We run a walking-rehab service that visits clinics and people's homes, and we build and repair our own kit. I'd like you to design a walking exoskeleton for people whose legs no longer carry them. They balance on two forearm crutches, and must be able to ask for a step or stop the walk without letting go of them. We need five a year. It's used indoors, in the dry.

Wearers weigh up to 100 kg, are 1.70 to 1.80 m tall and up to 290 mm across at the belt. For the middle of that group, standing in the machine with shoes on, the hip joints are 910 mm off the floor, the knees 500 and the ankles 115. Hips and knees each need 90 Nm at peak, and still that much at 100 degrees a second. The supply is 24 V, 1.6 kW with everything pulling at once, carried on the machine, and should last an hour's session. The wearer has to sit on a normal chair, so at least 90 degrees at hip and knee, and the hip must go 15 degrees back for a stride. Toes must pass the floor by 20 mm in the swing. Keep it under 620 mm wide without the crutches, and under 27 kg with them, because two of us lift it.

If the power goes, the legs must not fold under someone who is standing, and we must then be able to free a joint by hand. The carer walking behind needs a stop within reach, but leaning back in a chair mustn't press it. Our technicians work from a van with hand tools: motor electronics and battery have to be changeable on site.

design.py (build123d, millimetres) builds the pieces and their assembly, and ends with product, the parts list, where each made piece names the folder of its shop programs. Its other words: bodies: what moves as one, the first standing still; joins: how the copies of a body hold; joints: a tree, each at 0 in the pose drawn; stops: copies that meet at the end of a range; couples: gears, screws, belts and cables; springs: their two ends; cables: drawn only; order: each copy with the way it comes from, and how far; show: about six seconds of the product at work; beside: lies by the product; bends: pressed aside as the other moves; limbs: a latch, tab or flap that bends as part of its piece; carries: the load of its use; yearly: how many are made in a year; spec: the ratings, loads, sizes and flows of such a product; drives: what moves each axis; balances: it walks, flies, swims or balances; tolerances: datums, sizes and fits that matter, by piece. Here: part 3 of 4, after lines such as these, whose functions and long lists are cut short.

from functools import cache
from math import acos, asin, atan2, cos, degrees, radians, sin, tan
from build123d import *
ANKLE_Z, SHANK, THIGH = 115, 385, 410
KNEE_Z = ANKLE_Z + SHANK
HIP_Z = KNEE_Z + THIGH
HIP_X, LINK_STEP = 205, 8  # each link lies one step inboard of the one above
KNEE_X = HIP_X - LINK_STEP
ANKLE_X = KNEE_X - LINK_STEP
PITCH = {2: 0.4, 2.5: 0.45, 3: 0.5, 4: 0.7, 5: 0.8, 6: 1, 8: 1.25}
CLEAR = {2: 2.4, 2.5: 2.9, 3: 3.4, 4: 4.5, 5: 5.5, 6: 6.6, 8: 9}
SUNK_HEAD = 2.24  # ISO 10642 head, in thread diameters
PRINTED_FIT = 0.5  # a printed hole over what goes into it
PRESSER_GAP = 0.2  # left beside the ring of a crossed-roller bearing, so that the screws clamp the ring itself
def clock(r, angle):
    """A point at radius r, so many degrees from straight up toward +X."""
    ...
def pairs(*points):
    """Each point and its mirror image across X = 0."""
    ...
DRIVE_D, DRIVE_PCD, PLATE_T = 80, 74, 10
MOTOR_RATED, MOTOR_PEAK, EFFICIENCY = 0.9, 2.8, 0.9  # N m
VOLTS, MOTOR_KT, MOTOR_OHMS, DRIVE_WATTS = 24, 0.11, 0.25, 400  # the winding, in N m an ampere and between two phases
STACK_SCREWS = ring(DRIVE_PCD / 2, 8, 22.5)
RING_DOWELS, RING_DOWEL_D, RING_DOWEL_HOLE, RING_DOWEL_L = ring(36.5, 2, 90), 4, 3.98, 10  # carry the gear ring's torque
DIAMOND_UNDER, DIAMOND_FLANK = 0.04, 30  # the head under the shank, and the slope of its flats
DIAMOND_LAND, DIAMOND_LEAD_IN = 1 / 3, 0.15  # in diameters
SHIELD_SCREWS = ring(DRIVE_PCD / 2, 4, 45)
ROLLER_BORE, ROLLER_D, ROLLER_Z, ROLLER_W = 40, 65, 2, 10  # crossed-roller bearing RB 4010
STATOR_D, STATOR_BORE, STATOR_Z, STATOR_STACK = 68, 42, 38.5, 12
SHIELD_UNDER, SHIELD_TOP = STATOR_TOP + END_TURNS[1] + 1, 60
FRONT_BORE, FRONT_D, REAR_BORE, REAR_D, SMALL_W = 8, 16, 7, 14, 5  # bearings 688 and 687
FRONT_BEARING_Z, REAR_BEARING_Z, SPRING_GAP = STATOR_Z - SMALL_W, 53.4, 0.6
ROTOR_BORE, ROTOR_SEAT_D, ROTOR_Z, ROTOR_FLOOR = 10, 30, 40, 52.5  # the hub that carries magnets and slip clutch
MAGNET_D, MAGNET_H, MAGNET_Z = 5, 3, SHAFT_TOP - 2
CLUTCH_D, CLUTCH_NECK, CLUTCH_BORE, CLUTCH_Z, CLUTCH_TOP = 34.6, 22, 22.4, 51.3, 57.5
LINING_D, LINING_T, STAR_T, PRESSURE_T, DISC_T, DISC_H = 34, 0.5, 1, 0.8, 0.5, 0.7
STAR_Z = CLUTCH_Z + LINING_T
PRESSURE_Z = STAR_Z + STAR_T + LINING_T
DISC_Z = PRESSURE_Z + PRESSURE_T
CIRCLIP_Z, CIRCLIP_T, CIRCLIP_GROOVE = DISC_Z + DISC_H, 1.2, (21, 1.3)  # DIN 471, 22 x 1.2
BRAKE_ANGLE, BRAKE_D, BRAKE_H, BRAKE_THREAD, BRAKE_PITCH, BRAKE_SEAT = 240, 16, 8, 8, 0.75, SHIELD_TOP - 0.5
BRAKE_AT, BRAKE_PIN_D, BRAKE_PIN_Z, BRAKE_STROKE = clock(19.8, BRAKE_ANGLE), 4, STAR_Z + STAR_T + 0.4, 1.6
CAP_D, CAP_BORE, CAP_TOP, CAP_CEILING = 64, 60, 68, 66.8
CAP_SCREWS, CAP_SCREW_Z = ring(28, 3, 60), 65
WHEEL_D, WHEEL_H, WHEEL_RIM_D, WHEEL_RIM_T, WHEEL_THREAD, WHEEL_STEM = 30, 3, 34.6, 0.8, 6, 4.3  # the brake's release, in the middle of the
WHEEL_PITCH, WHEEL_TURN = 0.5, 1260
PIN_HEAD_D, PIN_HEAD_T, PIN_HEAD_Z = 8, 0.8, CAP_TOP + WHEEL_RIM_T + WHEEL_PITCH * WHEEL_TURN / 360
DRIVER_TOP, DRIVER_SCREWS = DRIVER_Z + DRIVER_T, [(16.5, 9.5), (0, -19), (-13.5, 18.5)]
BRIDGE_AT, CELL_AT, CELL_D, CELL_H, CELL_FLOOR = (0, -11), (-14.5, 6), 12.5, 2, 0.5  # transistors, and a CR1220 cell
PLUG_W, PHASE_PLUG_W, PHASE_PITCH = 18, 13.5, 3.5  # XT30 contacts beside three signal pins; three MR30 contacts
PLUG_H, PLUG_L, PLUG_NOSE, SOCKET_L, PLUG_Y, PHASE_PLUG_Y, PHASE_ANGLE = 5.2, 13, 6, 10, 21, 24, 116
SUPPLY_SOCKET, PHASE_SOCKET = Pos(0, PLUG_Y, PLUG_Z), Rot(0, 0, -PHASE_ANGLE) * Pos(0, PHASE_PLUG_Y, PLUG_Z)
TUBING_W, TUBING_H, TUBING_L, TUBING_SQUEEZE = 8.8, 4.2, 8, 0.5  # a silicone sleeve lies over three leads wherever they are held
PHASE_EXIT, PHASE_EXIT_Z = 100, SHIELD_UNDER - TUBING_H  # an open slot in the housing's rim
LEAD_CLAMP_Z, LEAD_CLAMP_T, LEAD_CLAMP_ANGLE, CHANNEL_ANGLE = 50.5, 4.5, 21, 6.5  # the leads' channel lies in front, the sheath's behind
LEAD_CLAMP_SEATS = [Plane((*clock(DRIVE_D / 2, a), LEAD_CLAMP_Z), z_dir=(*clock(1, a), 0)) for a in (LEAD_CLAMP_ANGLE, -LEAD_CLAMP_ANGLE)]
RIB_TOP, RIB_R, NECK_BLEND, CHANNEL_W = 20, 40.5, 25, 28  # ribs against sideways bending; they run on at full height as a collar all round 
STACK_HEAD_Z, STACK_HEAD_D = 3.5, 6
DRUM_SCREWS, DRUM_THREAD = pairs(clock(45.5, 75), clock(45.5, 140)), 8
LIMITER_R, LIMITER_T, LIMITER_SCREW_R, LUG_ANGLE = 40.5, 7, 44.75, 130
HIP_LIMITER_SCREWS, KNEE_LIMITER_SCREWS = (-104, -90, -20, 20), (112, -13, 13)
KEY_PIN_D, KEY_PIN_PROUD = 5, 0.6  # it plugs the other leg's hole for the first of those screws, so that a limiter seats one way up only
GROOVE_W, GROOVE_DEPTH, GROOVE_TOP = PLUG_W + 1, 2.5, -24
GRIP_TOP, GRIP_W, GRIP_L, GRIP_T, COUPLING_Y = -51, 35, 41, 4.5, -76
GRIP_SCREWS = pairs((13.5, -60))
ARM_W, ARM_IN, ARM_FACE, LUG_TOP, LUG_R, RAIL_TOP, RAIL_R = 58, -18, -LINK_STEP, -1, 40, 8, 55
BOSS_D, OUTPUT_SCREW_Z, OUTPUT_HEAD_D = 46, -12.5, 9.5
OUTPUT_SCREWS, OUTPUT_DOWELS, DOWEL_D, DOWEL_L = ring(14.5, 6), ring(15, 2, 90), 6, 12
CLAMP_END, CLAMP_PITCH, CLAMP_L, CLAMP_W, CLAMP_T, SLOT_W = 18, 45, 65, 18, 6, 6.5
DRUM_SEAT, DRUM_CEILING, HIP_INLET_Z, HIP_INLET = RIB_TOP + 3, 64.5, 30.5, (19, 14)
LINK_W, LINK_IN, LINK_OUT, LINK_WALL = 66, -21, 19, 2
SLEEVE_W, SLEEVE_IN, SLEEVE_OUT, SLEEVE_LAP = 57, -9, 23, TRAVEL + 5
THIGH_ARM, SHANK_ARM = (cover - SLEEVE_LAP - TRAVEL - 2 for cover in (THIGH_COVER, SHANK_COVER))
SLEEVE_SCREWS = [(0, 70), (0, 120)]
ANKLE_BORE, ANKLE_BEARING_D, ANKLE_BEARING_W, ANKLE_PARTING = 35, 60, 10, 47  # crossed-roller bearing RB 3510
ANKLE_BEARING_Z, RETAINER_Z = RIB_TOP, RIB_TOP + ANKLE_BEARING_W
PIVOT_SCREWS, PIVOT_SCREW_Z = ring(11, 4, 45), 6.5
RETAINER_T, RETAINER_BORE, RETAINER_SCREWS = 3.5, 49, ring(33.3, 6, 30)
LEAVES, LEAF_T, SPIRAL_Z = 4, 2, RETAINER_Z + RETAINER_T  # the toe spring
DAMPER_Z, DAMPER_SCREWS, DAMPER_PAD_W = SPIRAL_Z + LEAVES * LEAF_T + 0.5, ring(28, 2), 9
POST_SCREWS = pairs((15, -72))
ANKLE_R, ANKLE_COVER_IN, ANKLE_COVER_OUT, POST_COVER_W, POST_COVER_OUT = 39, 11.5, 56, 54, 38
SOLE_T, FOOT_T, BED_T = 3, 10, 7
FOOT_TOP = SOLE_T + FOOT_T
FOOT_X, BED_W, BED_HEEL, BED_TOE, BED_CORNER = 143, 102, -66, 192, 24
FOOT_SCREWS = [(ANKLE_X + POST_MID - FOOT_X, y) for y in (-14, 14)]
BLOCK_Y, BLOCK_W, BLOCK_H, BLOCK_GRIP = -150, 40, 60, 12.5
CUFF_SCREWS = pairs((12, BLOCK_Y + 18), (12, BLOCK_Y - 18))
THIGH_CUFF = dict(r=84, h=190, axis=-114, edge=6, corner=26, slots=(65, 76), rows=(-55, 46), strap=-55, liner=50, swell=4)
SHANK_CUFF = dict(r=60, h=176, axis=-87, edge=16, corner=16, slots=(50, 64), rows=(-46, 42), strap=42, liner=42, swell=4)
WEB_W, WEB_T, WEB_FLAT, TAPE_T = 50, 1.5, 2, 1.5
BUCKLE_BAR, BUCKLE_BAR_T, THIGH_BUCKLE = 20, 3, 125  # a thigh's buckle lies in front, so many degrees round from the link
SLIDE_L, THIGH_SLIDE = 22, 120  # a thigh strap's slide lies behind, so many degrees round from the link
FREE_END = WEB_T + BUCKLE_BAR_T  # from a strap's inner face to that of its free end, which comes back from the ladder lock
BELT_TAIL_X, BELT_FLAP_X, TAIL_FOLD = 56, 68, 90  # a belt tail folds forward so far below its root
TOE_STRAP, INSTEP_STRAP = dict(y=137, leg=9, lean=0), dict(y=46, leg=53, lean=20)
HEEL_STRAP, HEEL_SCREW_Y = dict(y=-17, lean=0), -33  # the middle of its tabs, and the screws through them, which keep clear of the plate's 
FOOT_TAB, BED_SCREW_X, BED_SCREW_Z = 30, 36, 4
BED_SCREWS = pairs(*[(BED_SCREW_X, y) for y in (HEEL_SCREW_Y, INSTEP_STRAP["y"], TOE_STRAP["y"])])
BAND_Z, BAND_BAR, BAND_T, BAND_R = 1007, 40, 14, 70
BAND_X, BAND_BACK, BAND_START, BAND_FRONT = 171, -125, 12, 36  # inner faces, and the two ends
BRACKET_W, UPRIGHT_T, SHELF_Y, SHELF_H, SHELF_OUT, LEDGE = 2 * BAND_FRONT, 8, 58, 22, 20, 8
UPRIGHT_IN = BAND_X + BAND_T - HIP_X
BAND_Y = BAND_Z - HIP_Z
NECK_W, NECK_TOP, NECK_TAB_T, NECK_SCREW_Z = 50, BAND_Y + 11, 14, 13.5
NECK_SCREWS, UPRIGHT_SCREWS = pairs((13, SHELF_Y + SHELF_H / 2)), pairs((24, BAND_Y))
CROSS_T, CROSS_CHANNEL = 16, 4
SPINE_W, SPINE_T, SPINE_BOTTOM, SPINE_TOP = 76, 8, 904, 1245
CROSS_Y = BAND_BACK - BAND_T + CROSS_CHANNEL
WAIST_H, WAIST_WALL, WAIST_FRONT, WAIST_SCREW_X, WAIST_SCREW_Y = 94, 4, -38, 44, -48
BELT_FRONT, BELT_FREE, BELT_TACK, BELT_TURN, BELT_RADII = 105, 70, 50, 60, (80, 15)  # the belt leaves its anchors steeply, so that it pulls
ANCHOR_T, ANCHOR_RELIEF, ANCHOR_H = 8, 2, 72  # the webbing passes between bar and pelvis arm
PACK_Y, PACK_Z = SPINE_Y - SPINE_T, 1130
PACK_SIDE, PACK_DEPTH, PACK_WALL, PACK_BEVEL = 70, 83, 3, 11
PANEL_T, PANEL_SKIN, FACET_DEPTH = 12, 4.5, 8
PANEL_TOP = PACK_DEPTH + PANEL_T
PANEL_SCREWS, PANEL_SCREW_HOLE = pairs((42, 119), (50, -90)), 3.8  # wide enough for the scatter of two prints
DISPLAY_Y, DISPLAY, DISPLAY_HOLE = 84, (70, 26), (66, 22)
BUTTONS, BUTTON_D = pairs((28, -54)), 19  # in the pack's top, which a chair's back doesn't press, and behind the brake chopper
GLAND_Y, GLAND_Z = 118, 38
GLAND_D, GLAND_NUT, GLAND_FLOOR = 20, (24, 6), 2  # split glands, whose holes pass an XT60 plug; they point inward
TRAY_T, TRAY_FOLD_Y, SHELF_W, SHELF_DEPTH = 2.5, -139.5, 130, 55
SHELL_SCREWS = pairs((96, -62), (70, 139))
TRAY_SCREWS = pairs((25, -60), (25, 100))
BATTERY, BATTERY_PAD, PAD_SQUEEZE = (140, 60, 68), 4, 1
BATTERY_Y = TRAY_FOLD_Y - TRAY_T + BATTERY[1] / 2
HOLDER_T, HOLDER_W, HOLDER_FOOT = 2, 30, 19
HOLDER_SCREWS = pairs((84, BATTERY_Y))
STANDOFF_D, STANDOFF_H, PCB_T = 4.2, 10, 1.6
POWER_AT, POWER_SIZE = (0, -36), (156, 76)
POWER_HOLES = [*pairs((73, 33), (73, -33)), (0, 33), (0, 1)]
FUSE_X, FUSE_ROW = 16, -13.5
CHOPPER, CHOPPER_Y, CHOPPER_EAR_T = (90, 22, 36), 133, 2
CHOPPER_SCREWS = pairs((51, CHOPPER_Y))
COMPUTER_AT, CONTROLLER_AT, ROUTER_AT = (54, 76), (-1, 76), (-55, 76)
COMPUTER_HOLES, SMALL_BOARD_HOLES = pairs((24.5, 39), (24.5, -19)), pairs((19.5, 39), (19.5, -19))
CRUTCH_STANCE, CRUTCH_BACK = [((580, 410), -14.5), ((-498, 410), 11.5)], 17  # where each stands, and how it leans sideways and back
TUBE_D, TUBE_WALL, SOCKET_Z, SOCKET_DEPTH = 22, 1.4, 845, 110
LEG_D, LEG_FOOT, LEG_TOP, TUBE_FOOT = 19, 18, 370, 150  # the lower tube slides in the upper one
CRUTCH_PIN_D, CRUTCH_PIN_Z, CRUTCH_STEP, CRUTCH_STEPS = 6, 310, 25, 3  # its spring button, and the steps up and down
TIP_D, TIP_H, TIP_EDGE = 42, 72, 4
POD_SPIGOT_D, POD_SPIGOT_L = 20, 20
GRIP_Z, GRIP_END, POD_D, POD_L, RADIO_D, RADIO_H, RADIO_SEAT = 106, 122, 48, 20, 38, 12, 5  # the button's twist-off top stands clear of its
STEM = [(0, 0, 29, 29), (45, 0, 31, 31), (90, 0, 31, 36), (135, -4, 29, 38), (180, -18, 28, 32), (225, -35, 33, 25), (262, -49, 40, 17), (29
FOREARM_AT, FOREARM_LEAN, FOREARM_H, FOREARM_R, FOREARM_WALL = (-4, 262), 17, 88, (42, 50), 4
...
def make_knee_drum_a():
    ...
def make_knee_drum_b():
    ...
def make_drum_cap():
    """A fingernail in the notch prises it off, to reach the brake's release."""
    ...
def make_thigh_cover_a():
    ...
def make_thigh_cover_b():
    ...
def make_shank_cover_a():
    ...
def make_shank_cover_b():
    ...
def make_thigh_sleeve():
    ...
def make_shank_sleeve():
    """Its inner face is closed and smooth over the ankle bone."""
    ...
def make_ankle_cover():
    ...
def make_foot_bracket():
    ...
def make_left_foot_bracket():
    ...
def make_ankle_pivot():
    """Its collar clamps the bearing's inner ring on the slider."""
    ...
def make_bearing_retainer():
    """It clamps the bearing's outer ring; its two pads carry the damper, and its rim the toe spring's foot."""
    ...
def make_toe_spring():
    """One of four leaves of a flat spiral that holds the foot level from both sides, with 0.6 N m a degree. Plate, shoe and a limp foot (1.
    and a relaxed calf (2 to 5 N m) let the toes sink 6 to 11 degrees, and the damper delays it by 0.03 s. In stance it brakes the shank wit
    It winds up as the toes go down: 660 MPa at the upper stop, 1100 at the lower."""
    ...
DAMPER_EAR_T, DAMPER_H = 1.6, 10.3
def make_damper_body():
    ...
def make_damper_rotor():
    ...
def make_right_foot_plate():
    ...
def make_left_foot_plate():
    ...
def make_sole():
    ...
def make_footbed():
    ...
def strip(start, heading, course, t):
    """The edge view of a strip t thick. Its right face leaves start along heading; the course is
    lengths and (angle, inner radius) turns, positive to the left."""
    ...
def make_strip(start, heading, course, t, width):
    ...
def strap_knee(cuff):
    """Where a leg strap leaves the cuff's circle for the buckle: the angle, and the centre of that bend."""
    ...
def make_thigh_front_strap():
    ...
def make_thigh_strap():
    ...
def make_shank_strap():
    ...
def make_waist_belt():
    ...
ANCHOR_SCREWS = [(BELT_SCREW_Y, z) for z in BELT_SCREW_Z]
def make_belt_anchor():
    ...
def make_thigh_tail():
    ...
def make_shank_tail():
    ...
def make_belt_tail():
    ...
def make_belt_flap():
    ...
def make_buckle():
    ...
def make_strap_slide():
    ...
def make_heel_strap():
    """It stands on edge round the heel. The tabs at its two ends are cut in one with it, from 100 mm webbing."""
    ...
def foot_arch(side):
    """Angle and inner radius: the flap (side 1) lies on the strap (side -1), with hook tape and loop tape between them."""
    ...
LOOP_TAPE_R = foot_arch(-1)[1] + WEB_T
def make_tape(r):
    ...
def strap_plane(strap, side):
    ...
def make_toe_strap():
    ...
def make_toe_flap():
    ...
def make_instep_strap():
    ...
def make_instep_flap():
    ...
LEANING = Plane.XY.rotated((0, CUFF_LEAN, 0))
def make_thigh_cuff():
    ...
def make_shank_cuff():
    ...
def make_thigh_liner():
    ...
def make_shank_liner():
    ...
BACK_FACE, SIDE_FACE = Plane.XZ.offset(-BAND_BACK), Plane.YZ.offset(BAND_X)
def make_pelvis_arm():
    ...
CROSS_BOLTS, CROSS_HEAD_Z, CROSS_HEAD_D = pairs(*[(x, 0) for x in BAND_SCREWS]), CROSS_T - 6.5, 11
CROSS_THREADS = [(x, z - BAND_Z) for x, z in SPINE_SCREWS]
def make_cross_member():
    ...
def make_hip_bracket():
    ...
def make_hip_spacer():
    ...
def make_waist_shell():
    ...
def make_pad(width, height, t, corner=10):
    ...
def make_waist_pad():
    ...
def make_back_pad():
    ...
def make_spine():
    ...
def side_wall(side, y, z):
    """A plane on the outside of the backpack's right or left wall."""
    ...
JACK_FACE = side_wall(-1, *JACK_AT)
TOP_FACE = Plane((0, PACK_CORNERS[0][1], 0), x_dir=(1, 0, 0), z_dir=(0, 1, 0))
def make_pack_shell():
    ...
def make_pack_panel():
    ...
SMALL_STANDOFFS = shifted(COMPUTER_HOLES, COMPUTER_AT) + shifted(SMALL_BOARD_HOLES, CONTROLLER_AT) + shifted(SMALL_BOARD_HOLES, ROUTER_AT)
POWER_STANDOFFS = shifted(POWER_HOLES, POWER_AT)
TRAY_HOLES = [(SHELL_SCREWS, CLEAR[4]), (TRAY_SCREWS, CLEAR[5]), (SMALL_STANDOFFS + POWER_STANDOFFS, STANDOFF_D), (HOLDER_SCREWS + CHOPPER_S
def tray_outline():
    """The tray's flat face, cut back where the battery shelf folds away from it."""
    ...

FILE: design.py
def make_tray():
    with BuildPart() as tray:
        extrude(tray_outline(), TRAY_T)
        extrude(Plane.YZ * strip((TRAY_FOLD_Y, TRAY_T), 180, [(-90, TRAY_T), SHELF_DEPTH], TRAY_T), SHELF_W / 2, both=True)
        for points, d in TRAY_HOLES:
            bore(points, d, 0, TRAY_T)
    return tray.part


HOLDER_R = 2
HOLDER_SPAN, HOLDER_RISE = BATTERY[0] + 1 - 2 * HOLDER_R, BATTERY[2] + BATTERY_PAD - PAD_SQUEEZE - 2 * HOLDER_R - HOLDER_T
HOLDER_START = -(BATTERY[0] + 1) / 2 - HOLDER_T - HOLDER_R - HOLDER_FOOT
HOLDER_COURSE = ((HOLDER_START, 0), 0, [HOLDER_FOOT, (90, HOLDER_R), HOLDER_RISE, (-90, HOLDER_R), HOLDER_SPAN, (-90, HOLDER_R), HOLDER_RISE, (90, HOLDER_R), HOLDER_FOOT], HOLDER_T, HOLDER_W)


def make_battery_clamp():
    """It squeezes the pads under the battery by a quarter."""
    with BuildPart() as clamp:
        add(make_strip(*HOLDER_COURSE))
        bore([(x, 0) for x, y in HOLDER_SCREWS], CLEAR[4], -HOLDER_T, 0, Plane.XZ)
    return clamp.part


def make_battery_pad():
    return make_pad(20, BATTERY[1] - 10, BATTERY_PAD, 2)


def make_battery():
    with BuildPart() as battery:
        Box(*BATTERY, align=(Align.CENTER, Align.CENTER, Align.MIN))
        fillet(battery.edges().filter_by(Axis.Y), 5)
    return battery.part


def make_chopper():
    length, width, height = CHOPPER
    with BuildPart() as chopper:
        with BuildSketch():
            RectangleRounded(length + 22, width, 3)
        extrude(amount=CHOPPER_EAR_T)
        Box(length, width, height, align=(Align.CENTER, Align.CENTER, Align.MIN))
        with Locations((0, 0, height)), GridLocations(8, 0, 10, 1):
            Box(4, width, 16, mode=Mode.SUBTRACT)  # cooling ribs
        bore([(x, 0) for x, y in CHOPPER_SCREWS], CLEAR[4], 0, CHOPPER_EAR_T)
    return chopper.part


def make_power_board():
    with BuildPart() as board:
        with BuildSketch():
            Rectangle(*POWER_SIZE)
        extrude(amount=PCB_T)
        bore(POWER_HOLES, 3.2, 0, PCB_T)
        bore(pairs((FUSE_X, FUSE_ROW)), 2.4, 0, PCB_T)  # for the pegs of the fuse holders
    return board.part


def make_card(width, holes, parts):
    """A bought board 85 long with its larger parts: (x, y, width, length, height)."""
    with BuildPart() as card:
        with BuildSketch():
            RectangleRounded(width, 85, 3)
        extrude(amount=PCB_T)
        for x, y, w, length, h in parts:
            with Locations((x, y, PCB_T + h / 2)):
                Box(w, length, h)
        bore(holes, 2.7, 0, PCB_T)
    return card.part


def make_computer():
    return make_card(56, COMPUTER_HOLES, [(-18, -33, 16, 21, 13.5), (1, -35, 14, 17, 16), (19, -35, 14, 17, 16), (2, 12, 15, 15, 8), (24.5, 10, 5, 50, 8.5), (2, -8, 13, 10, 1.2)])


def make_controller():
    return make_card(46, SMALL_BOARD_HOLES, [(-12, -33, 16, 21, 13.5), (10, -37, 18, 8, 9), (0, 10, 16, 16, 1.6), (0, -12, 5, 4, 1.6), (0, 34, 20, 6, 8)])


def make_router():
    return make_card(46, SMALL_BOARD_HOLES, [(-10, -33, 16, 21, 13.5), (10, -33, 16, 21, 13.5), (0, 8, 28, 34, 4), (0, 35, 9, 8, 6)])


def make_display():
    w, h = DISPLAY_HOLE
    with BuildPart() as display:
        with BuildSketch():
            RectangleRounded(*DISPLAY, 1.5)
        extrude(amount=1.5)
        block((-w / 2, w / 2), (-h / 2, h / 2), (-17, 0))
        with Locations(*[(x, 0, 1.5) for x in (-14, 14)]):
            Box(24, 16, 0.8, mode=Mode.SUBTRACT)  # the windows for volts and charge
        for side in (1, -1):  # two spring catches
            block((side * (w / 2 - 2.5), side * (w / 2 - 1)), (-5, 5), (-15, -1), Mode.SUBTRACT)
            with BuildSketch(Plane.XZ):
                Polygon((side * w / 2, -PANEL_SKIN), (side * (w / 2 + 0.8), -PANEL_SKIN), (side * w / 2, -PANEL_SKIN - 4), align=None)
            extrude(amount=4, both=True)
    return display.part


def make_push_button():
    with BuildPart() as button:
        revolve(profile([(0, -32), (15, -32), (15, -18), (BUTTON_D, -18), (BUTTON_D, 0), (23, 0), (23, 1), (20.5, 2.2), (16.5, 2.2), (16.5, 1.2), (15.5, 1.2), (15.5, 3.4), (13, 4), (0, 4)]), Axis.Z)
    return button.part


def make_gland():
    with BuildPart() as gland:
        revolve(profile([(0, -8), (GLAND_D, -8), (GLAND_D, 5.5), (23.5, 5.5), (23.5, 18), (17, 24), (0, 24)]), Axis.Z)
        with BuildSketch():
            RegularPolygon(GLAND_NUT[0] / 2, 6, major_radius=False)
        extrude(amount=4)
        bore(ORIGIN, 7, -8, 24)
    return gland.part


def make_jack():
    with BuildPart() as jack:
        revolve(profile([(0, -13), (6.5, -13), (6.5, -8), (8, -8), (8, 0), (10, 0), (10, 2), (5.7, 2), (5.7, -7), (2, -7), (2, 1), (0, 1)]), Axis.Z)
    return jack.part


# ================================================================ crutch
FOREARM = Plane((0, *FOREARM_AT), x_dir=(1, 0, 0), z_dir=(0, -sin(radians(FOREARM_LEAN)), cos(radians(FOREARM_LEAN))))
GRIP = Plane((0, 0, GRIP_Z), x_dir=(1, 0, 0), z_dir=(0, 1, 0))
REFLECTOR_SEAT = FOREARM.location * Plane((0, -FOREARM_R[1] - 1, REFLECTOR_UP), x_dir=(1, 0, 0), z_dir=(0, -1, 0)).location


def make_crutch_handle():
    low, high = FOREARM_R
    with BuildPart() as handle:
        for z, y, width, depth in STEM:
            with BuildSketch(level(z)):
                with Locations((0, y)):
                    Ellipse(width / 2 + 0.01, depth / 2)
        loft()
        with BuildPart() as cuff:  # open to the front, its lower edge sweeps up from the stem
            with Locations(FOREARM):
                Cone(low, high, FOREARM_H, align=(Align.CENTER, Align.CENTER, Align.MIN))
            side = outline([(-70, -8), (-38, -8), (2, 32), (30, 42), (30, FOREARM_H + 1), (-70, FOREARM_H + 1)], [0, 0, 30, 14, 18, 0])
            extrude(FOREARM.location * (Plane.YZ * side), 60, both=True, mode=Mode.INTERSECT)
        with Locations(FOREARM):
            Cone(low - FOREARM_WALL, high - FOREARM_WALL, FOREARM_H, align=(Align.CENTER, Align.CENTER, Align.MIN), mode=Mode.SUBTRACT)
        with BuildSketch(GRIP.location * Plane.XZ.location):
            with BuildLine():
                Spline((13.5, 0), (14, 25), (17, 68), (15.5, 105), (17, GRIP_END))
                Polyline((17, GRIP_END), (0, GRIP_END), (0, 0), (13.5, 0))
            make_face()
        revolve(axis=Axis(GRIP.origin, GRIP.z_dir))
        boss(ORIGIN, REFLECTOR_D + 3, -4, 0, Plane(REFLECTOR_SEAT))
        bore(ORIGIN, TUBE_D, 0, SOCKET_DEPTH)
        bore(ORIGIN, POD_SPIGOT_D + PRINTED_FIT, GRIP_END - POD_SPIGOT_L - 1, GRIP_END, GRIP)
        bore(ORIGIN, 14, 30, GRIP_END, GRIP)
    return handle.part


POD_FLOOR = POD_L - RADIO_SEAT


def make_button_holder():
    with BuildPart() as pod:
        revolve(profile([(0, -POD_SPIGOT_L), (POD_SPIGOT_D - 2, -POD_SPIGOT_L), (POD_SPIGOT_D, 1 - POD_SPIGOT_L), (POD_SPIGOT_D, 0), (34, 0), (POD_D, 10), (POD_D, POD_L - 2),
                         (POD_D - 4, POD_L), (RADIO_D + PRINTED_FIT, POD_L), (RADIO_D + PRINTED_FIT, POD_FLOOR), (0, POD_FLOOR)]), Axis.Z)
        bore(ORIGIN, 12, -POD_SPIGOT_L, POD_FLOOR)
    return pod.part


def make_radio_button():
    with BuildPart() as button:
        boss(ORIGIN, RADIO_D, 0, RADIO_H)
        fillet(button.edges().sort_by(Axis.Z)[-1], 2.5)
    return button.part


def make_crutch_tube():
    with BuildPart() as tube:
        add(make_ring(TUBE_D - 2 * TUBE_WALL, TUBE_D, SOCKET_Z + SOCKET_DEPTH - TUBE_FOOT, TUBE_FOOT))
        bore([(0, CRUTCH_PIN_Z + k * CRUTCH_STEP) for k in range(-CRUTCH_STEPS, CRUTCH_STEPS + 1)], CRUTCH_PIN_D + 0.1, -TUBE_D, TUBE_D, Plane.YZ)
    return tube.part


def make_crutch_leg():
    with BuildPart() as leg:
        add(make_ring(LEG_D - 2 * TUBE_WALL, LEG_D, LEG_TOP - LEG_FOOT, LEG_FOOT))
        bore([(0, CRUTCH_PIN_Z)], CRUTCH_PIN_D, -LEG_D, LEG_D, Plane.YZ)
    return leg.part


def make_crutch_tip():
    with BuildPart() as tip:
        revolve(profile([(0, 0), (TIP_D, 0), (TIP_D, 16), (31, 52), (28, TIP_H), (LEG_D - 0.4, TIP_H), (LEG_D - 0.4, LEG_FOOT), (0, LEG_FOOT)]), Axis.Z)
        fillet(tip.edges().sort_by(Axis.Z)[0], TIP_EDGE)
    return tip.part


def make_disc(d, h):
    with BuildPart() as disc:
        boss(ORIGIN, d, 0, h)
    return disc.part


# ================================================================ standard parts
KEY = {2: 1.5, 2.5: 2, 3: 2.5, 4: 3, 5: 4, 6: 5, 8: 6}


@cache
def screw(kind, d, length):
    """A "cap" (ISO 4762), "button" (ISO 7380) or "sunk" (ISO 10642) screw."""
    if kind == "cap":
        head, top = {2: 3.8, 3: 5.5, 4: 7, 5: 8.5, 6: 10, 8: 13}[d], d
        shape = [(d, 0), (head, 0), (head, 0.9 * d), (head - 0.2 * d, d)]
    elif kind == "button":
        head, top = {2.5: 4.7, 3: 5.7, 4: 7.6, 5: 9.5}[d], 0.55 * d
        shape = [(d, 0), (head, 0), (head, 0.15 * top), (0.8 * head, 0.65 * top), (0.5 * head, top)]
    else:
        shape, top = [(d, -(SUNK_HEAD - 1) * d / 2), (SUNK_HEAD * d, 0)], 0
    with BuildPart() as part:
        revolve(profile([(0, -length), (0.8 * d, -length), (d, 0.1 * d - length), *shape, (0, top)]), Axis.Z)
        with BuildSketch(level(top)):
            RegularPolygon(KEY[d] / (2 if kind == "cap" else 2.5), 6, major_radius=False)
        extrude(amount=-0.5 * d, mode=Mode.SUBTRACT)
    return part.part


def make_nut(d, flats, h):
    with BuildPart() as nut:
        with BuildSketch():
            RegularPolygon(flats / 2, 6, major_radius=False)
            Circle(d / 2, mode=Mode.SUBTRACT)
        extrude(amount=h)
    return nut.part


def make_dowel(d, length):
    with BuildPart() as dowel:
        boss(ORIGIN, d, 0, length)
        chamfer(dowel.edges().filter_by(GeomType.CIRCLE), 0.1 * d)
    return dowel.part


def make_diamond_pin(d, length):
    """Its round shank is pressed in flush, with the head's two lands along Y; the flats leave room toward and away from the joint's axis."""
    half, head, edge, land = length / 2, d - DIAMOND_UNDER, DIAMOND_LEAD_IN * d, DIAMOND_LAND * d / 2
    waist = land + d / 2 * tan(radians(DIAMOND_FLANK))
    with BuildPart() as pin:
        revolve(profile([(0, -half), (d - 2 * edge, -half), (d, edge - half), (d, 0), (head, 0), (head, half - edge), (head - 2 * edge, half), (0, half)]), Axis.Z)
        with BuildSketch():
            Circle(d)
            add(outline(both_sides([(land, d / 2), (waist, 0), (land, -d / 2)])), mode=Mode.SUBTRACT)
        extrude(amount=half, mode=Mode.SUBTRACT)
    return pin.part


def make_clinch_nut():
    with BuildPart() as nut:
        revolve(profile([(4, -0.9), (5.4, -0.9), (5.4, 0), (7.9, 0), (7.9, 2), (4, 2)]), Axis.Z)
    return nut.part


# ================================================================ where things stand: the right side first
SIDES = (1, -1)
OVER = Rot(180, 0, 0)


def joint_frames(x, z):
    return [Plane((side * x, 0, z), x_dir=(0, side, 0), z_dir=(side, 0, 0)).location for side in SIDES]


def on(frames, points=ORIGIN, z=0, turn=Rot()):
    """A place for each point in each frame."""
    return [frame * Pos(x, y, z) * turn for frame in frames for x, y in points]


def handed(frames, points, z):
    """The same with the points mirrored for the left leg."""
    return [frame * Pos(side * x, y, z) for frame, side in zip(frames, SIDES) for x, y in points]


def turned_over(frames, z):
    """A flat piece that is turned over for the left leg."""
    return [frame * Pos(0, 0, z) * Rot(0, 90 - 90 * side, 0) for frame, side in zip(frames, SIDES)]


def limiter_screws(frames, angles, z):
    return handed(frames, [clock(LIMITER_SCREW_R, a) for a in angles], z)


def key_pins(frames, angles):
    return handed(frames, [clock(LIMITER_SCREW_R, -angles[0])], -KEY_PIN_PROUD)


def cuff_frames(x, z, cuff):
    return [Pos(side * (x + cuff["axis"]), 0, z + BLOCK_Y) * Rot(0, 0, 90 - 90 * side) for side in SIDES]


def strap_frames(frames, cuff):
    return [frame * LEANING.location * Pos(0, 0, cuff["strap"]) for frame in frames]


def buckle_place(reach):
    return Pos(-reach - WEB_T - BUCKLE_BAR_T / 2, 0, 0)


def leg_buckles(frames, cuff):
    angle, bend, centre = strap_knee(cuff)
    return [frame * buckle_place(bend - centre.X) for frame in frames]


def crutch_frame(tip, lean):
    """It stands on the rounded edge of its tip."""
    upright = cos(radians(lean)) * cos(radians(CRUTCH_BACK))
    lift = (TIP_D / 2 - TIP_EDGE) * (1 - upright**2) ** 0.5 + TIP_EDGE * (1 - upright)
    return Pos(*tip, lift) * Rot(0, lean, 0) * Rot(CRUTCH_BACK, 0, 0)


def tail_place(cuff, angle):
    """On the strap's free end, so many degrees round from the link, hanging toward the other leg."""
    return Rot(0, 0, angle) * Plane((cuff["r"] + FREE_END + 1.5 * WEB_T, 0, 18), x_dir=(0, angle, 0), z_dir=(angle, 0, 0)).location


def belt_ends(x, layer):
    return [Plane((side * x, BELT_FRONT + FREE_END + (layer + 0.5) * WEB_T, BAND_Z + 15), x_dir=(-side, 0, 0), z_dir=(0, side, 0)).location for side in SIDES]


def band_sides(x, y=0):
    """Places on the pelvis band's two sides, whose Z points at the wearer."""
    return [Plane((side * x, y, BAND_Z), x_dir=(0, 1, 0), z_dir=(-side, 0, 0)).location for side in SIDES]


HIPS, KNEES, ANKLES = joint_frames(HIP_X, HIP_Z), joint_frames(KNEE_X, KNEE_Z), joint_frames(ANKLE_X, ANKLE_Z)
DRIVES = HIPS + KNEES
LINKS = [(HIPS, THIGH_ARM), (KNEES, SHANK_ARM)]
FEET = [Pos(side * FOOT_X, 0, 0) for side in SIDES]
THIGH_CUFFS, SHANK_CUFFS = cuff_frames(HIP_X, HIP_Z, THIGH_CUFF), cuff_frames(KNEE_X, KNEE_Z, SHANK_CUFF)
THIGH_STRAPS, SHANK_STRAPS = strap_frames(THIGH_CUFFS, THIGH_CUFF), strap_frames(SHANK_CUFFS, SHANK_CUFF)
THIGH_BUCKLES = [frame * turn * Rot(0, 0, THIGH_BUCKLE - 180) for frame, turn in zip(THIGH_STRAPS, (Rot(), OVER))]
TAPES = [foot * Pos(0, strap["y"], FOOT_TOP) * strap_plane(strap, 1).location * Pos(BED_W / 2 - foot_arch(1)[1], strap["leg"]) for foot in FEET for strap in (TOE_STRAP, INSTEP_STRAP)]
TOE_SPRINGS = [turned_over(ANKLES, SPIRAL_Z + (k + 0.5) * LEAF_T)[s] for s in (0, 1) for k in range(LEAVES)]
LEAD_CLAMPS = turned_over(HIPS, LEAD_CLAMP_Z) + turned_over(KNEES, LEAD_CLAMP_Z)
PHASE_SLEEVE = Rot(0, 0, -PHASE_EXIT) * Pos(0, (DRIVE_D - TUBING_L) / 2, PHASE_EXIT_Z + TUBING_H / 2) * Rot(90, 0, 0)
GRIP_SLEEVE = Pos(0, GRIP_TOP - TUBING_L / 2, ARM_FACE - GROOVE_DEPTH + TUBING_H / 2) * Rot(90, 0, 0)
COUPLING = Pos(0, COUPLING_Y, ARM_FACE - GROOVE_DEPTH + PLUG_H / 2) * Rot(0, 0, 180)
BAND = Pos(0, 0, BAND_Z)
BELT = BAND * Rot(0, 0, -90)
SLIDES = [frame * Rot(0, 0, -side * THIGH_SLIDE) * Pos(THIGH_CUFF["r"], 0) for frame, side in zip(THIGH_STRAPS, SIDES)]
CROSS = Plane((0, CROSS_Y, BAND_Z), x_dir=(1, 0, 0), z_dir=(0, -1, 0)).location
PACK = Plane((0, PACK_Y, PACK_Z), x_dir=(1, 0, 0), z_dir=(0, -1, 0)).location
GLANDS = [PACK * side_wall(side, GLAND_Y, GLAND_Z).location for side in SIDES]
ANCHORS = band_sides(BAND_X)
CRUTCHES = [crutch_frame(*stance) for stance in CRUTCH_STANCE]
HANDLES = on(CRUTCHES, z=SOCKET_Z)
PODS = [handle * GRIP.location * Pos(0, 0, GRIP_END) for handle in HANDLES]
BATTERY_Z = TRAY_T + BATTERY_PAD - PAD_SQUEEZE
BOARD_TOP = STANDOFF_H + PCB_T


def copies(places, piece):
    return [place * piece for place in places]


if __name__ == "__main__":
    assembly = Compound(children=[
        CROSS * make_cross_member(),  # Cross member-1
        *copies([BAND, BAND * Rot(0, 180, 0)], make_pelvis_arm()),  # Pelvis arm
        *copies(on([CROSS], CROSS_BOLTS, CROSS_HEAD_Z), screw("cap", 6, 16)),  # Cross screw
        *copies(HIPS, make_hip_bracket()),  # Hip bracket
        *copies(on(HIPS, UPRIGHT_SCREWS, UPRIGHT_IN + UPRIGHT_T), screw("cap", 8, 20)),  # Bracket screw
        *copies(on(HIPS, [(0, BAND_Y)], UPRIGHT_IN + UPRIGHT_T), make_hip_spacer()),  # Hip spacer
        *copies(HIPS, make_hip_plate()),  # Hip plate
        *copies(HIPS, make_lead_cup()),  # Lead cup
        *copies(on(HIPS, NECK_SCREWS, NECK_SCREW_Z), screw("cap", 6, 25)),  # Neck screw
        *copies(on(HIPS, [(0, BAND_Y)], NECK_TAB_T), screw("cap", 8, 45)),  # Hip bolt
        BAND * make_waist_shell(),  # Waist shell-1
        *copies(on([BAND * BACK_FACE.location], pairs((WAIST_SCREW_X, 0)), -WAIST_WALL, OVER) + band_sides(BAND_X - WAIST_WALL, WAIST_SCREW_Y), screw("sunk", 4, 12)),  # Waist screw
        BAND * BACK_FACE.location * Pos(0, 0, -WAIST_WALL) * OVER * make_waist_pad(),  # Waist pad-1
        *copies([BELT, BELT * OVER], make_waist_belt()),  # Waist belt
        *copies(ANCHORS, make_belt_anchor()),  # Belt anchor
        *copies(on(ANCHORS, ANCHOR_SCREWS, ANCHOR_T), screw("sunk", 5, 20)),  # Belt screw
        BELT * buckle_place(BELT_FRONT) * make_buckle(),  # Belt buckle-1
        *copies(belt_ends(BELT_TAIL_X, 1), make_belt_tail()),  # Belt tail
        *copies(belt_ends(BELT_FLAP_X, 2), make_belt_flap()),  # Belt flap

        *copies(DRIVES, make_motor_housing()),  # Motor housing
        *copies(DRIVES, make_stator()),  # Stator
        *copies(DRIVES, make_ring(ROTOR_SEAT_D, STATOR_BORE - 1, STATOR_STACK, STATOR_Z)),  # Rotor magnets
        *copies(DRIVES, make_rotor_shaft()),  # Rotor shaft
        *copies(DRIVES, make_rotor_hub()),  # Rotor hub
        *copies(on(DRIVES, z=CLUTCH_Z) + on(DRIVES, z=STAR_Z + STAR_T), make_ring(CLUTCH_BORE, LINING_D, LINING_T)),  # Clutch lining
        *copies(on(DRIVES, z=STAR_Z), make_brake_star()),  # Brake star
        *copies(on(DRIVES, z=PRESSURE_Z), make_pressure_ring()),  # Pressure ring
        *copies(on(DRIVES, z=DISC_Z), make_disc_spring()),  # Disc spring
        *copies(on(DRIVES, z=CIRCLIP_Z), make_circlip()),  # Circlip
        *copies(on(DRIVES, z=MAGNET_Z), make_disc(MAGNET_D, MAGNET_H)),  # Encoder magnet
        *copies(on(DRIVES, z=FRONT_BEARING_Z), make_race(FRONT_BORE, FRONT_D, SMALL_W, FRONT_SHOULDER + 0.2, False)),  # Rotor bearing inner
        *copies(on(DRIVES, z=FRONT_BEARING_Z), make_race(FRONT_BORE, FRONT_D, SMALL_W, FRONT_SHOULDER + 0.2, True)),  # Rotor bearing outer
        *copies(on(DRIVES, z=REAR_BEARING_Z), make_race(REAR_BORE, REAR_D, SMALL_W, REAR_SHOULDER + 0.2, False)),  # Rear bearing inner
        *copies(on(DRIVES, z=REAR_BEARING_Z), make_race(REAR_BORE, REAR_D, SMALL_W, REAR_SHOULDER + 0.2, True)),  # Rear bearing outer
        *copies(on(DRIVES, z=REAR_BEARING_Z + SMALL_W), make_ring(11, REAR_D - 0.2, SPRING_GAP)),  # Wave spring
        *copies(DRIVES, make_end_shield()),  # End shield
        *copies(on(DRIVES, turn=PHASE_SLEEVE) + on(LEAD_CLAMPS, turn=LEADS_CHANNEL) + on(HIPS, turn=GRIP_SLEEVE), make_lead_sleeve()),  # Lead sleeve
        *copies(on(DRIVES, SHIELD_SCREWS, SHIELD_TOP), screw("button", 3, 8)),  # Shield screw
        *copies(on(DRIVES, [BRAKE_AT], BRAKE_SEAT), make_brake_solenoid()),  # Brake solenoid
        *copies(on(DRIVES, [BRAKE_AT], BRAKE_SEAT), make_brake_pin()),  # Brake pin
        *copies(on(DRIVES, [BRAKE_AT], PIN_HEAD_Z), make_pin_screw()),  # Pin screw
        *copies(on(DRIVES, z=CAP_TOP), make_release_wheel()),  # Release wheel
        *copies(DRIVES, make_driver()),  # Driver board
        *copies(on(DRIVES, [CELL_AT], DRIVER_TOP + CELL_FLOOR), make_disc(CELL_D, CELL_H)),  # Encoder cell
        *copies(on(DRIVES, [BRIDGE_AT], DRIVER_TOP + 1), make_pad(17, 11, 3, 1)),  # Thermal pad
        *copies(on(DRIVES, turn=SUPPLY_SOCKET) + on(HIPS, turn=COUPLING), make_plug(PLUG_W)),  # Drive plug
        *copies(on(HIPS, turn=COUPLING), make_socket(PLUG_W)),  # Thigh socket
        *copies(on(DRIVES, turn=PHASE_SOCKET), make_plug(PHASE_PLUG_W)),  # Phase plug
        *copies(on(DRIVES, DRIVER_SCREWS, DRIVER_TOP), screw("cap", 2, 6)),  # Driver screw
        *copies(DRIVES, make_driver_cap()),  # Driver cap
        *copies(on(DRIVES, CAP_SCREWS, CAP_SCREW_Z), screw("button", 2.5, 8)),  # Cap screw
        *copies(LEAD_CLAMPS, make_lead_clamp()),  # Lead clamp
        *copies([frame * seat.offset(LEAD_CLAMP_T).location for frame in DRIVES for seat in LEAD_CLAMP_SEATS], screw("button", 3, 8)),  # Lead clamp screw
        *copies(DRIVES, make_gear_ring()),  # Gear ring
        *copies(DRIVES, make_sun_pinion()),  # Sun pinion
        *copies(DRIVES, make_first_carrier()),  # First carrier
        *copies(DRIVES, make_output_carrier()),  # Output carrier
        *copies(on(DRIVES, z=ROLLER_Z), make_race(ROLLER_BORE, ROLLER_D, ROLLER_W, 52, False)),  # Joint bearing inner
        *copies(on(DRIVES, z=ROLLER_Z), make_race(ROLLER_BORE, ROLLER_D, ROLLER_W, 52, True)),  # Joint bearing outer
        *copies(on(DRIVES, STACK_SCREWS, STACK_HEAD_Z, OVER), screw("cap", 3, 35)),  # Stack screw
        *copies(on(DRIVES, RING_DOWELS, PLATE_T), make_diamond_pin(RING_DOWEL_D, RING_DOWEL_L)),  # Ring dowel
        *copies(on(DRIVES, OUTPUT_DOWELS, -PRESSER_GAP), make_diamond_pin(DOWEL_D, DOWEL_L)),  # Output dowel
        *copies(on(DRIVES, OUTPUT_SCREWS, OUTPUT_SCREW_Z, OVER), screw("cap", 5, 20)),  # Output screw
        *copies(turned_over(HIPS, -LIMITER_T / 2), make_hip_limiter()),  # Hip limiter
        *copies(turned_over(KNEES, -LIMITER_T / 2), make_knee_limiter()),  # Knee limiter

        *copies(limiter_screws(HIPS, HIP_LIMITER_SCREWS, RIB_TOP) + limiter_screws(KNEES, KNEE_LIMITER_SCREWS[:1], RIB_TOP), screw("cap", 4, 25)),  # Collar screw
        *copies(limiter_screws(KNEES, KNEE_LIMITER_SCREWS[1:], PLATE_T), screw("cap", 4, 16)),  # Limiter screw
        *copies(key_pins(HIPS, HIP_LIMITER_SCREWS) + key_pins(KNEES, KNEE_LIMITER_SCREWS), make_dowel(KEY_PIN_D, PLATE_T)),  # Key pin

        *copies(HIPS, make_thigh_arm()),  # Thigh arm
        *copies(HIPS, make_lead_grip()),  # Lead grip
        *copies(on(HIPS, GRIP_SCREWS, ARM_FACE + GRIP_T), screw("button", 3, 10)),  # Grip screw
        *copies(KNEES, make_shank_arm()),  # Shank arm
        *copies(KNEES, make_thigh_slider()),  # Thigh slider
        *copies(ANKLES, make_shank_slider()),  # Shank slider
        *copies([place for frames, arm in LINKS for place in on(frames, [(0, CLAMP_END + CLAMP_PITCH / 2 - arm)], ARM_FACE + PLATE_T)], make_clamp_plate()),  # Clamp plate
        *copies([place for frames, arm in LINKS for place in on(frames, clamp_screws(arm), ARM_FACE + PLATE_T + CLAMP_T)], screw("cap", 6, 25)),  # Clamp screw
        *copies(HIPS, make_thigh_cover_a()),  # Thigh cover A
        *copies(HIPS, make_thigh_cover_b()),  # Thigh cover B
        *copies(KNEES, make_shank_cover_a()),  # Shank cover A
        *copies(KNEES, make_shank_cover_b()),  # Shank cover B
        *copies([place for frames, arm in LINKS for place in on(frames, cover_screws(arm), LINK_IN, OVER)], screw("sunk", 3, 10)),  # Cover screw
        *copies(KNEES, make_thigh_sleeve()),  # Thigh sleeve
        *copies(ANKLES, make_shank_sleeve()),  # Shank sleeve
        *copies(on(KNEES + ANKLES, SLEEVE_SCREWS, SLEEVE_IN, OVER), screw("sunk", 3, 16)),  # Sleeve screw
        *copies(HIPS, make_hip_drum_a()),  # Hip drum A
        *copies(HIPS, make_hip_drum_b()),  # Hip drum B
        *copies(KNEES, make_knee_drum_a()),  # Knee drum A
        *copies(KNEES, make_knee_drum_b()),  # Knee drum B
        *copies(DRIVES, make_drum_cap()),  # Drum cap
        *copies(on(DRIVES, DRUM_SCREWS, DRUM_SEAT), screw("cap", 3, 10)),  # Drum screw

        *copies(THIGH_CUFFS, make_thigh_cuff()),  # Thigh cuff
        *copies(SHANK_CUFFS, make_shank_cuff()),  # Shank cuff
        *copies(on(DRIVES, CUFF_SCREWS, ARM_IN - BLOCK_GRIP, OVER), screw("sunk", 5, 20)),  # Cuff screw
        *copies(on(THIGH_CUFFS, turn=LEANING.location), make_thigh_liner()),  # Thigh liner
        *copies(on(SHANK_CUFFS, turn=LEANING.location), make_shank_liner()),  # Shank liner
        *copies(THIGH_BUCKLES, make_thigh_front_strap()),  # Thigh front strap
        *copies(on(THIGH_BUCKLES, turn=OVER), make_thigh_strap()),  # Thigh strap
        *copies([frame * turn for frame in SHANK_STRAPS for turn in (Rot(), OVER)], make_shank_strap()),  # Shank strap
        *copies(leg_buckles(THIGH_BUCKLES, THIGH_CUFF) + leg_buckles(SHANK_STRAPS, SHANK_CUFF), make_buckle()),  # Leg buckle
        *copies(SLIDES, make_strap_slide()),  # Strap slide
        *copies([frame * tail_place(THIGH_CUFF, side * 88) for frame, side in zip(THIGH_STRAPS, SIDES)], make_thigh_tail()),  # Thigh tail
        *copies([frame * tail_place(SHANK_CUFF, a) for frame in SHANK_STRAPS for a in (108, -108)], make_shank_tail()),  # Shank tail

        ANKLES[0] * make_foot_bracket(),  # Foot bracket-1
        ANKLES[1] * make_left_foot_bracket(),  # Left foot bracket-1
        *copies(ANKLES, make_ankle_pivot()),  # Ankle pivot
        *copies(on(ANKLES, PIVOT_SCREWS, PIVOT_SCREW_Z, OVER), screw("cap", 6, 25)),  # Pivot screw
        *copies(on(ANKLES, z=ANKLE_BEARING_Z), make_race(ANKLE_BORE, ANKLE_BEARING_D, ANKLE_BEARING_W, ANKLE_PARTING, False)),  # Ankle bearing inner
        *copies(on(ANKLES, z=ANKLE_BEARING_Z), make_race(ANKLE_BORE, ANKLE_BEARING_D, ANKLE_BEARING_W, ANKLE_PARTING, True)),  # Ankle bearing outer
        *copies(ANKLES, make_bearing_retainer()),  # Bearing retainer
        *copies(handed(ANKLES, RETAINER_SCREWS[3:], SPIRAL_Z), screw("cap", 3, 10)),  # Retainer screw
        *copies(handed(ANKLES, RETAINER_SCREWS[:3], SPIRAL_Z + LEAVES * LEAF_T), screw("cap", 3, 16)),  # Toe spring screw
        *copies(TOE_SPRINGS, make_toe_spring()),  # Toe spring
        *copies(on(ANKLES, z=DAMPER_Z), make_damper_body()),  # Damper body
        *copies(on(ANKLES, z=DAMPER_Z), make_damper_rotor()),  # Damper rotor
        *copies(on(ANKLES, DAMPER_SCREWS, DAMPER_Z + DAMPER_EAR_T), screw("cap", 4, 10)),  # Damper screw
        *copies(ANKLES, make_ankle_cover()),  # Ankle cover
        *copies(on(ANKLES, POST_SCREWS, POST_COVER_OUT), screw("sunk", 3, 12)),  # Ankle cover screw
        FEET[0] * Pos(0, 0, SOLE_T) * make_right_foot_plate(),  # Right foot plate-1
        FEET[1] * Pos(0, 0, SOLE_T) * make_left_foot_plate(),  # Left foot plate-1
        *copies([place * OVER for place in handed(FEET, FOOT_SCREWS, SOLE_T)], screw("sunk", 8, 25)),  # Foot screw
        *copies([FEET[0], FEET[1] * Pos(0, 0, SOLE_T) * Rot(0, 180, 0)], make_sole()),  # Sole
        *copies(on(FEET, z=FOOT_TOP), make_footbed()),  # Footbed
        *copies(on(FEET, BED_SCREWS, FOOT_TOP + BED_SCREW_Z), screw("button", 5, 10)),  # Footbed screw
        *copies(on(FEET, [(0, TOE_STRAP["y"])], FOOT_TOP), make_toe_strap()),  # Toe strap
        *copies(on(FEET, [(0, TOE_STRAP["y"])], FOOT_TOP), make_toe_flap()),  # Toe flap
        *copies(on(FEET, [(0, INSTEP_STRAP["y"])], FOOT_TOP), make_instep_strap()),  # Instep strap
        *copies(on(FEET, [(0, INSTEP_STRAP["y"])], FOOT_TOP), make_instep_flap()),  # Instep flap
        *copies(TAPES, make_tape(LOOP_TAPE_R)),  # Loop tape
        *copies(TAPES, make_tape(LOOP_TAPE_R + TAPE_T)),  # Hook tape
        *copies(on(FEET, [(0, HEEL_STRAP["y"])], FOOT_TOP, Rot(0, 0, 180)), make_heel_strap()),  # Heel strap

        PACK * Pos(0, 0, -SPINE_T) * make_spine(),  # Spine-1
        *copies(on([CROSS], CROSS_THREADS, CROSS_T + SPINE_T), screw("cap", 5, 16)),  # Spine screw
        PACK * Pos(0, 20, -SPINE_T) * OVER * make_back_pad(),  # Back pad-1
        PACK * make_tray(),  # Tray-1
        *copies(on([PACK], TRAY_SCREWS, TRAY_T), screw("button", 5, 10)),  # Tray screw
        *copies(on([PACK], SMALL_STANDOFFS), make_ring(2.5, STANDOFF_D, STANDOFF_H)),  # Small standoff
        *copies(on([PACK], POWER_STANDOFFS), make_ring(3, STANDOFF_D, STANDOFF_H)),  # Power standoff
        *copies(on([PACK], HOLDER_SCREWS + CHOPPER_SCREWS, 0, OVER), make_clinch_nut()),  # Clinch nut
        *copies(on([PACK], pairs((BATTERY[0] / 2 - 15, BATTERY_Y)), TRAY_T), make_battery_pad()),  # Battery pad
        PACK * Pos(0, BATTERY_Y, BATTERY_Z) * make_battery(),  # Battery-1
        PACK * Pos(0, BATTERY_Y, TRAY_T) * Rot(90, 0, 0) * make_battery_clamp(),  # Battery clamp-1
        *copies(on([PACK], HOLDER_SCREWS, TRAY_T + HOLDER_T), screw("button", 4, 8)),  # Battery screw
        PACK * Pos(0, CHOPPER_Y, TRAY_T) * make_chopper(),  # Brake chopper-1
        *copies(on([PACK], CHOPPER_SCREWS, TRAY_T + CHOPPER_EAR_T), screw("button", 4, 8)),  # Chopper screw
        PACK * Pos(*POWER_AT, STANDOFF_H) * make_power_board(),  # Power board-1
        PACK * Pos(*COMPUTER_AT, STANDOFF_H) * make_computer(),  # Computer-1
        PACK * Pos(*CONTROLLER_AT, STANDOFF_H) * make_controller(),  # Controller-1
        PACK * Pos(*ROUTER_AT, STANDOFF_H) * make_router(),  # Router-1
        *copies(on([PACK], SMALL_STANDOFFS, BOARD_TOP), screw("button", 2.5, 8)),  # Board screw
        *copies(on([PACK], POWER_STANDOFFS, BOARD_TOP), screw("button", 3, 8)),  # Power board screw
        PACK * make_pack_shell(),  # Pack shell-1
        *copies(on([PACK], SHELL_SCREWS, TRAY_T, OVER), make_ring(4, 5, 6, -6)),  # Shell insert
        *copies(on([PACK], SHELL_SCREWS, 0, OVER), screw("button", 4, 8)),  # Shell screw
        PACK * make_pack_panel(),  # Pack panel-1
        *copies(on([PACK], PANEL_SCREWS, PACK_DEPTH, OVER), make_ring(3, 4, 4, -4)),  # Panel insert
        *copies(on([PACK], PANEL_SCREWS, PACK_DEPTH - PACK_WALL, OVER), screw("button", 3, 8)),  # Panel screw
        PACK * Pos(0, DISPLAY_Y, PANEL_TOP) * make_display(),  # Display-1
        *copies(on([PACK * TOP_FACE.location], BUTTONS), make_push_button()),  # Panel button
        *copies(on([PACK * TOP_FACE.location], BUTTONS, -PACK_WALL, OVER), make_nut(BUTTON_D, 22, 3)),  # Button nut
        *copies(on(GLANDS, z=-GLAND_NUT[1] - GLAND_FLOOR, turn=OVER), make_gland()),  # Cable gland
        *copies(on(GLANDS, z=-GLAND_NUT[1]), make_nut(GLAND_D, *GLAND_NUT)),  # Gland nut
        PACK * JACK_FACE.location * make_jack(),  # Charging socket-1
        PACK * JACK_FACE.location * Pos(0, 0, -PACK_WALL) * OVER * make_nut(8, 13, 4),  # Socket nut-1

        *copies(CRUTCHES, make_crutch_tube()),  # Crutch tube
        *copies(CRUTCHES, make_crutch_leg()),  # Crutch leg
        *copies(CRUTCHES, make_crutch_tip()),  # Crutch tip
        *copies(HANDLES, make_crutch_handle()),  # Crutch handle
        *copies(on(CRUTCHES, [(-TUBE_D / 2 - 1, 0)], CRUTCH_PIN_Z, Rot(0, 90, 0)), make_dowel(CRUTCH_PIN_D, TUBE_D + 2)),  # Crutch pin
        *copies(on(HANDLES, turn=REFLECTOR_SEAT), make_disc(REFLECTOR_D, 2)),  # Reflector
        *copies(PODS, make_button_holder()),  # Button holder
        *copies(on(PODS, z=POD_FLOOR), make_radio_button()),  # Crutch button
    ])


# ================================================================ the product
def named(piece, which=0, count=1):
    """The names of one joint's or one side's copies, where each has count of them."""
    return [f"{piece}-{which * count + k + 1}" for k in range(count)]


def one(piece, which=0):
    return named(piece, which)[0]


def each(which, *pieces):
    """Copies of several pieces: a name, or a name and its count."""
    return [name for piece in pieces for name in (named(piece, which) if isinstance(piece, str) else named(piece[0], which, piece[1]))]


def made(names, material, finish, **more):
    return {name: {"folder": name.lower().replace(" ", "_"), "material": material, "finish": finish, **more} for name in names.split(", ")}


def bought(names, what, finish, **more):
    return {name: {"bought": what, "finish": finish, **more} for name in names.split(", ")}


def threads(points, d, z0, z1, male=False, pitch=None):
    return [{"male": male, "d": d, "pitch": pitch or PITCH[d], "from": [x, y, z0], "to": [x, y, z1]} for x, y in points]


WHITE, TEAL, BLACK, CLOTH = "#f1f3f3 plastic", "#5fd6ea plastic", "#17181a plastic", "#15171a fabric"
MOTOR = f"frameless brushless motor 68 x 12, 21.5 over the winding, {VOLTS} V {DRIVE_WATTS} W, {MOTOR_RATED} N m rated, {MOTOR_PEAK} N m peak, {MOTOR_KT} N m/A, {MOTOR_OHMS} ohm"
REDUCER = "two-stage planetary reducer set 36:1, 80 mm, 90 N m peak"
ROLLER, ANKLE_ROLLER = "crossed-roller bearing RB 4010 UU, 40 x 65 x 10", "crossed-roller bearing RB 3510 UU, 35 x 60 x 10"
REAR_BEARING = "ball bearing 687 ZZ, 7 x 14 x 5"
BRAKE = "tubular pull solenoid 16 x 8 with M8x0.75 nose and sprung 4 mm through pin, 24 V, 0.5 W holding, 1.6 mm stroke"
DAMPER = "rotary disc damper 47 mm, 2 N m, 8 mm square bore"
DIAMOND_PIN = "diamond locating pin {} x {}, hardened and ground, press-fit shank m6, head {:g}"
FOREARM_CRUTCH = "forearm crutch for 130 kg, 22 mm tube, height set by a spring button in steps of 25 mm"
# Cap screws are of class 12.9. All threads in metal but the telescopes' clamp screws take medium threadlocker.
SCREWS = {"ISO4762 M6x16": "Cross screw", "ISO4762 M8x20": "Bracket screw", "ISO4762 M8x45": "Hip bolt", "ISO10642 M4x12": "Waist screw", "ISO7380 M3x10": "Grip screw",
          "ISO7380 M3x8": "Shield screw, Lead clamp screw, Panel screw, Power board screw", "ISO4762 M2x6": "Driver screw", "ISO7380 M2.5x8": "Cap screw, Board screw", "ISO4762 M3x35": "Stack screw",
          "ISO4762 M5x20": "Output screw", "ISO4762 M4x16": "Limiter screw", "ISO4762 M4x25": "Collar screw", "ISO4762 M6x25": "Neck screw, Clamp screw, Pivot screw",
          "ISO10642 M3x10": "Cover screw", "ISO10642 M3x16": "Sleeve screw", "ISO4762 M3x10": "Drum screw, Retainer screw", "ISO4762 M3x16": "Toe spring screw",
          "ISO10642 M5x20": "Cuff screw, Belt screw", "ISO4762 M4x10": "Damper screw", "ISO10642 M3x12": "Ankle cover screw", "ISO10642 M8x25": "Foot screw",
          "ISO4762 M5x16": "Spine screw", "ISO7380 M5x10": "Tray screw, Footbed screw", "ISO7380 M4x8": "Battery screw, Chopper screw, Shell screw"}
HARDWARE = {"ISO2338 5x10": "Key pin", "ISO4035 M8x1": "Socket nut", "STANDOFF M2.5x10": "Small standoff",
            "STANDOFF M3x10": "Power standoff", "CLINCH M4": "Clinch nut", "INSERT M4x6": "Shell insert", "INSERT M3x4": "Panel insert", "MAGNET 5x3": "Encoder magnet",
            "JACK 5.5x2.1": "Charging socket", "BEARING 688": "Rotor bearing inner, Rotor bearing outer"}
pieces = {
    **made("Cross member, Hip bracket, Pelvis arm, Spine, Clamp plate, Belt anchor, Bearing retainer, Motor housing, End shield", "aluminium 6061-T6", "aluminium"),
    **made("Hip plate, Thigh arm, Shank arm, Thigh slider, Shank slider, Hip limiter, Knee limiter, Foot bracket, Left foot bracket, Right foot plate, Left foot plate", "aluminium 7075-T6", "aluminium"),
    **made("Driver cap", "aluminium 6061-T6", "#c8323c anodised", threads=threads(ORIGIN, WHEEL_THREAD, CAP_TOP, CAP_TOP - WHEEL_STEM, False, WHEEL_PITCH)),
    **made("Hip spacer", "aluminium 6061-T6", "black paint"),
    **made("Tray, Battery clamp", "aluminium 5052-H32", "aluminium"),
    **made("Rotor shaft, Rotor hub, Ankle pivot", "stainless steel 303", "stainless steel"),
    **made("Release wheel", "stainless steel 303", "stainless steel", threads=threads(ORIGIN, WHEEL_THREAD, -WHEEL_RELIEF[1], -WHEEL_STEM, True, WHEEL_PITCH)),
    **made("Brake star, Pressure ring, Toe spring", "spring steel", "blackened steel"),
    **made("Hip drum A, Hip drum B, Knee drum A, Knee drum B, Thigh cover A, Thigh cover B, Shank cover A, Shank cover B, Thigh sleeve, Shank sleeve, Ankle cover, "
           "Thigh cuff, Shank cuff, Waist shell, Pack shell", "PA12", WHITE),
    **made("Drum cap, Pack panel", "PA12", TEAL),
    **made("Button holder, Lead clamp, Lead cup, Lead grip, Footbed", "PA12", BLACK),
    **made("Waist belt, Belt tail, Belt flap, Thigh front strap, Thigh strap, Shank strap, Thigh tail, Shank tail, Toe strap, Toe flap, Instep strap, Instep flap, Heel strap", "fabric", CLOTH),
    **made("Thigh liner, Shank liner", "foam", "#c9cdd0 foam"),
    **made("Waist pad, Back pad, Battery pad", "foam", "#1b1d20 foam"),
    **made("Sole", "rubber", "#a9adae rubber"),
    **made("Power board", "FR4", "green plastic"),
    **{name: {"bought": what, "finish": "blackened steel"} for what, names in SCREWS.items() for name in names.split(", ")},
    **{name: {"bought": what} for what, names in HARDWARE.items() for name in names.split(", ")},
    **bought("Stator", MOTOR, "copper", material="steel", grams=205),
    **bought("Rotor magnets", MOTOR, "nickel", material="steel", grams=55),
    **bought("Gear ring", REDUCER, "#6d6b66 steel", material="steel", grams=345),
    **bought("Sun pinion", REDUCER, "steel", material="steel", grams=4),
    **bought("First carrier", REDUCER, "steel", material="steel", grams=85),
    **bought("Output carrier", REDUCER, "steel", material="steel", grams=220, threads=threads(OUTPUT_SCREWS, 5, 0, OUTPUT_THREAD)),
    **bought("Ring dowel", DIAMOND_PIN.format(RING_DOWEL_D, RING_DOWEL_L, RING_DOWEL_D - DIAMOND_UNDER), "steel", material="steel", grams=0.9),
    **bought("Output dowel", DIAMOND_PIN.format(DOWEL_D, DOWEL_L, DOWEL_D - DIAMOND_UNDER), "steel", material="steel", grams=2.3),
    **bought("Joint bearing inner", ROLLER, "steel", material="steel", grams=65),
    **bought("Joint bearing outer", ROLLER, "steel", material="steel", grams=90),
    **bought("Rear bearing inner", REAR_BEARING, "steel", material="steel", grams=1),
    **bought("Rear bearing outer", REAR_BEARING, "steel", material="steel", grams=2),
    **bought("Wave spring", "wave spring washer 11 x 13.8, free height 1.2, 25 N", "steel", material="spring steel", grams=0.2),
    **bought("Clutch lining", "friction washer 22.4 x 34 x 0.5, resin-bonded, friction 0.35 to 0.5", "#5b4a3a plastic", material="phenolic laminate", grams=0.5),
    **bought("Disc spring", "disc spring for ball bearings 34.6 x 22.4 x 0.5, free height 1.2, 119 N at 0.7", "blackened steel", material="spring steel", grams=2.1),
    **bought("Circlip", "circlip DIN 471, 22 x 1.2", "blackened steel", material="spring steel", grams=1.6, flexible=True),
    **bought("Ankle bearing inner", ANKLE_ROLLER, "steel", material="steel", grams=55),
    **bought("Ankle bearing outer", ANKLE_ROLLER, "steel", material="steel", grams=75),
    **bought("Brake solenoid", BRAKE, "zinc steel", material="steel", grams=12, threads=threads(ORIGIN, BRAKE_THREAD, 0, BRAKE_NOSE, True, BRAKE_PITCH)),
    **bought("Brake pin", BRAKE, "steel", material="steel", grams=2.2, threads=threads(ORIGIN, 2.5, PIN_TAIL, PIN_TAIL - PIN_SCREW_L - 1)),
    **bought("Pin screw", "wafer-head socket screw M2.5x4, head 8 x 0.8", "blackened steel", material="steel", grams=0.4, threads=threads(ORIGIN, 2.5, 0, -PIN_SCREW_L, True)),
    **bought("Driver board", "servo driver board 24 V 30 A with multi-turn 14-bit magnetic encoder, brake output, enable input and CAN", "#1d6b3c plastic", material="FR4", grams=18),
    **bought("Encoder cell", "lithium coin cell CR1220, 3 V", "stainless steel", material="steel", grams=0.8),
    **bought("Thermal pad", "thermal gap pad 17 x 11 x 3", "#8fa7c4 rubber", material="silicone", grams=1.5),
    **bought("Drive plug", "keyed plug with two 30 A contacts and three signal pins", BLACK, material="PA6", grams=4),
    **bought("Thigh socket", "keyed cable socket with two 30 A contacts and three signal pins", BLACK, material="PA6", grams=3),
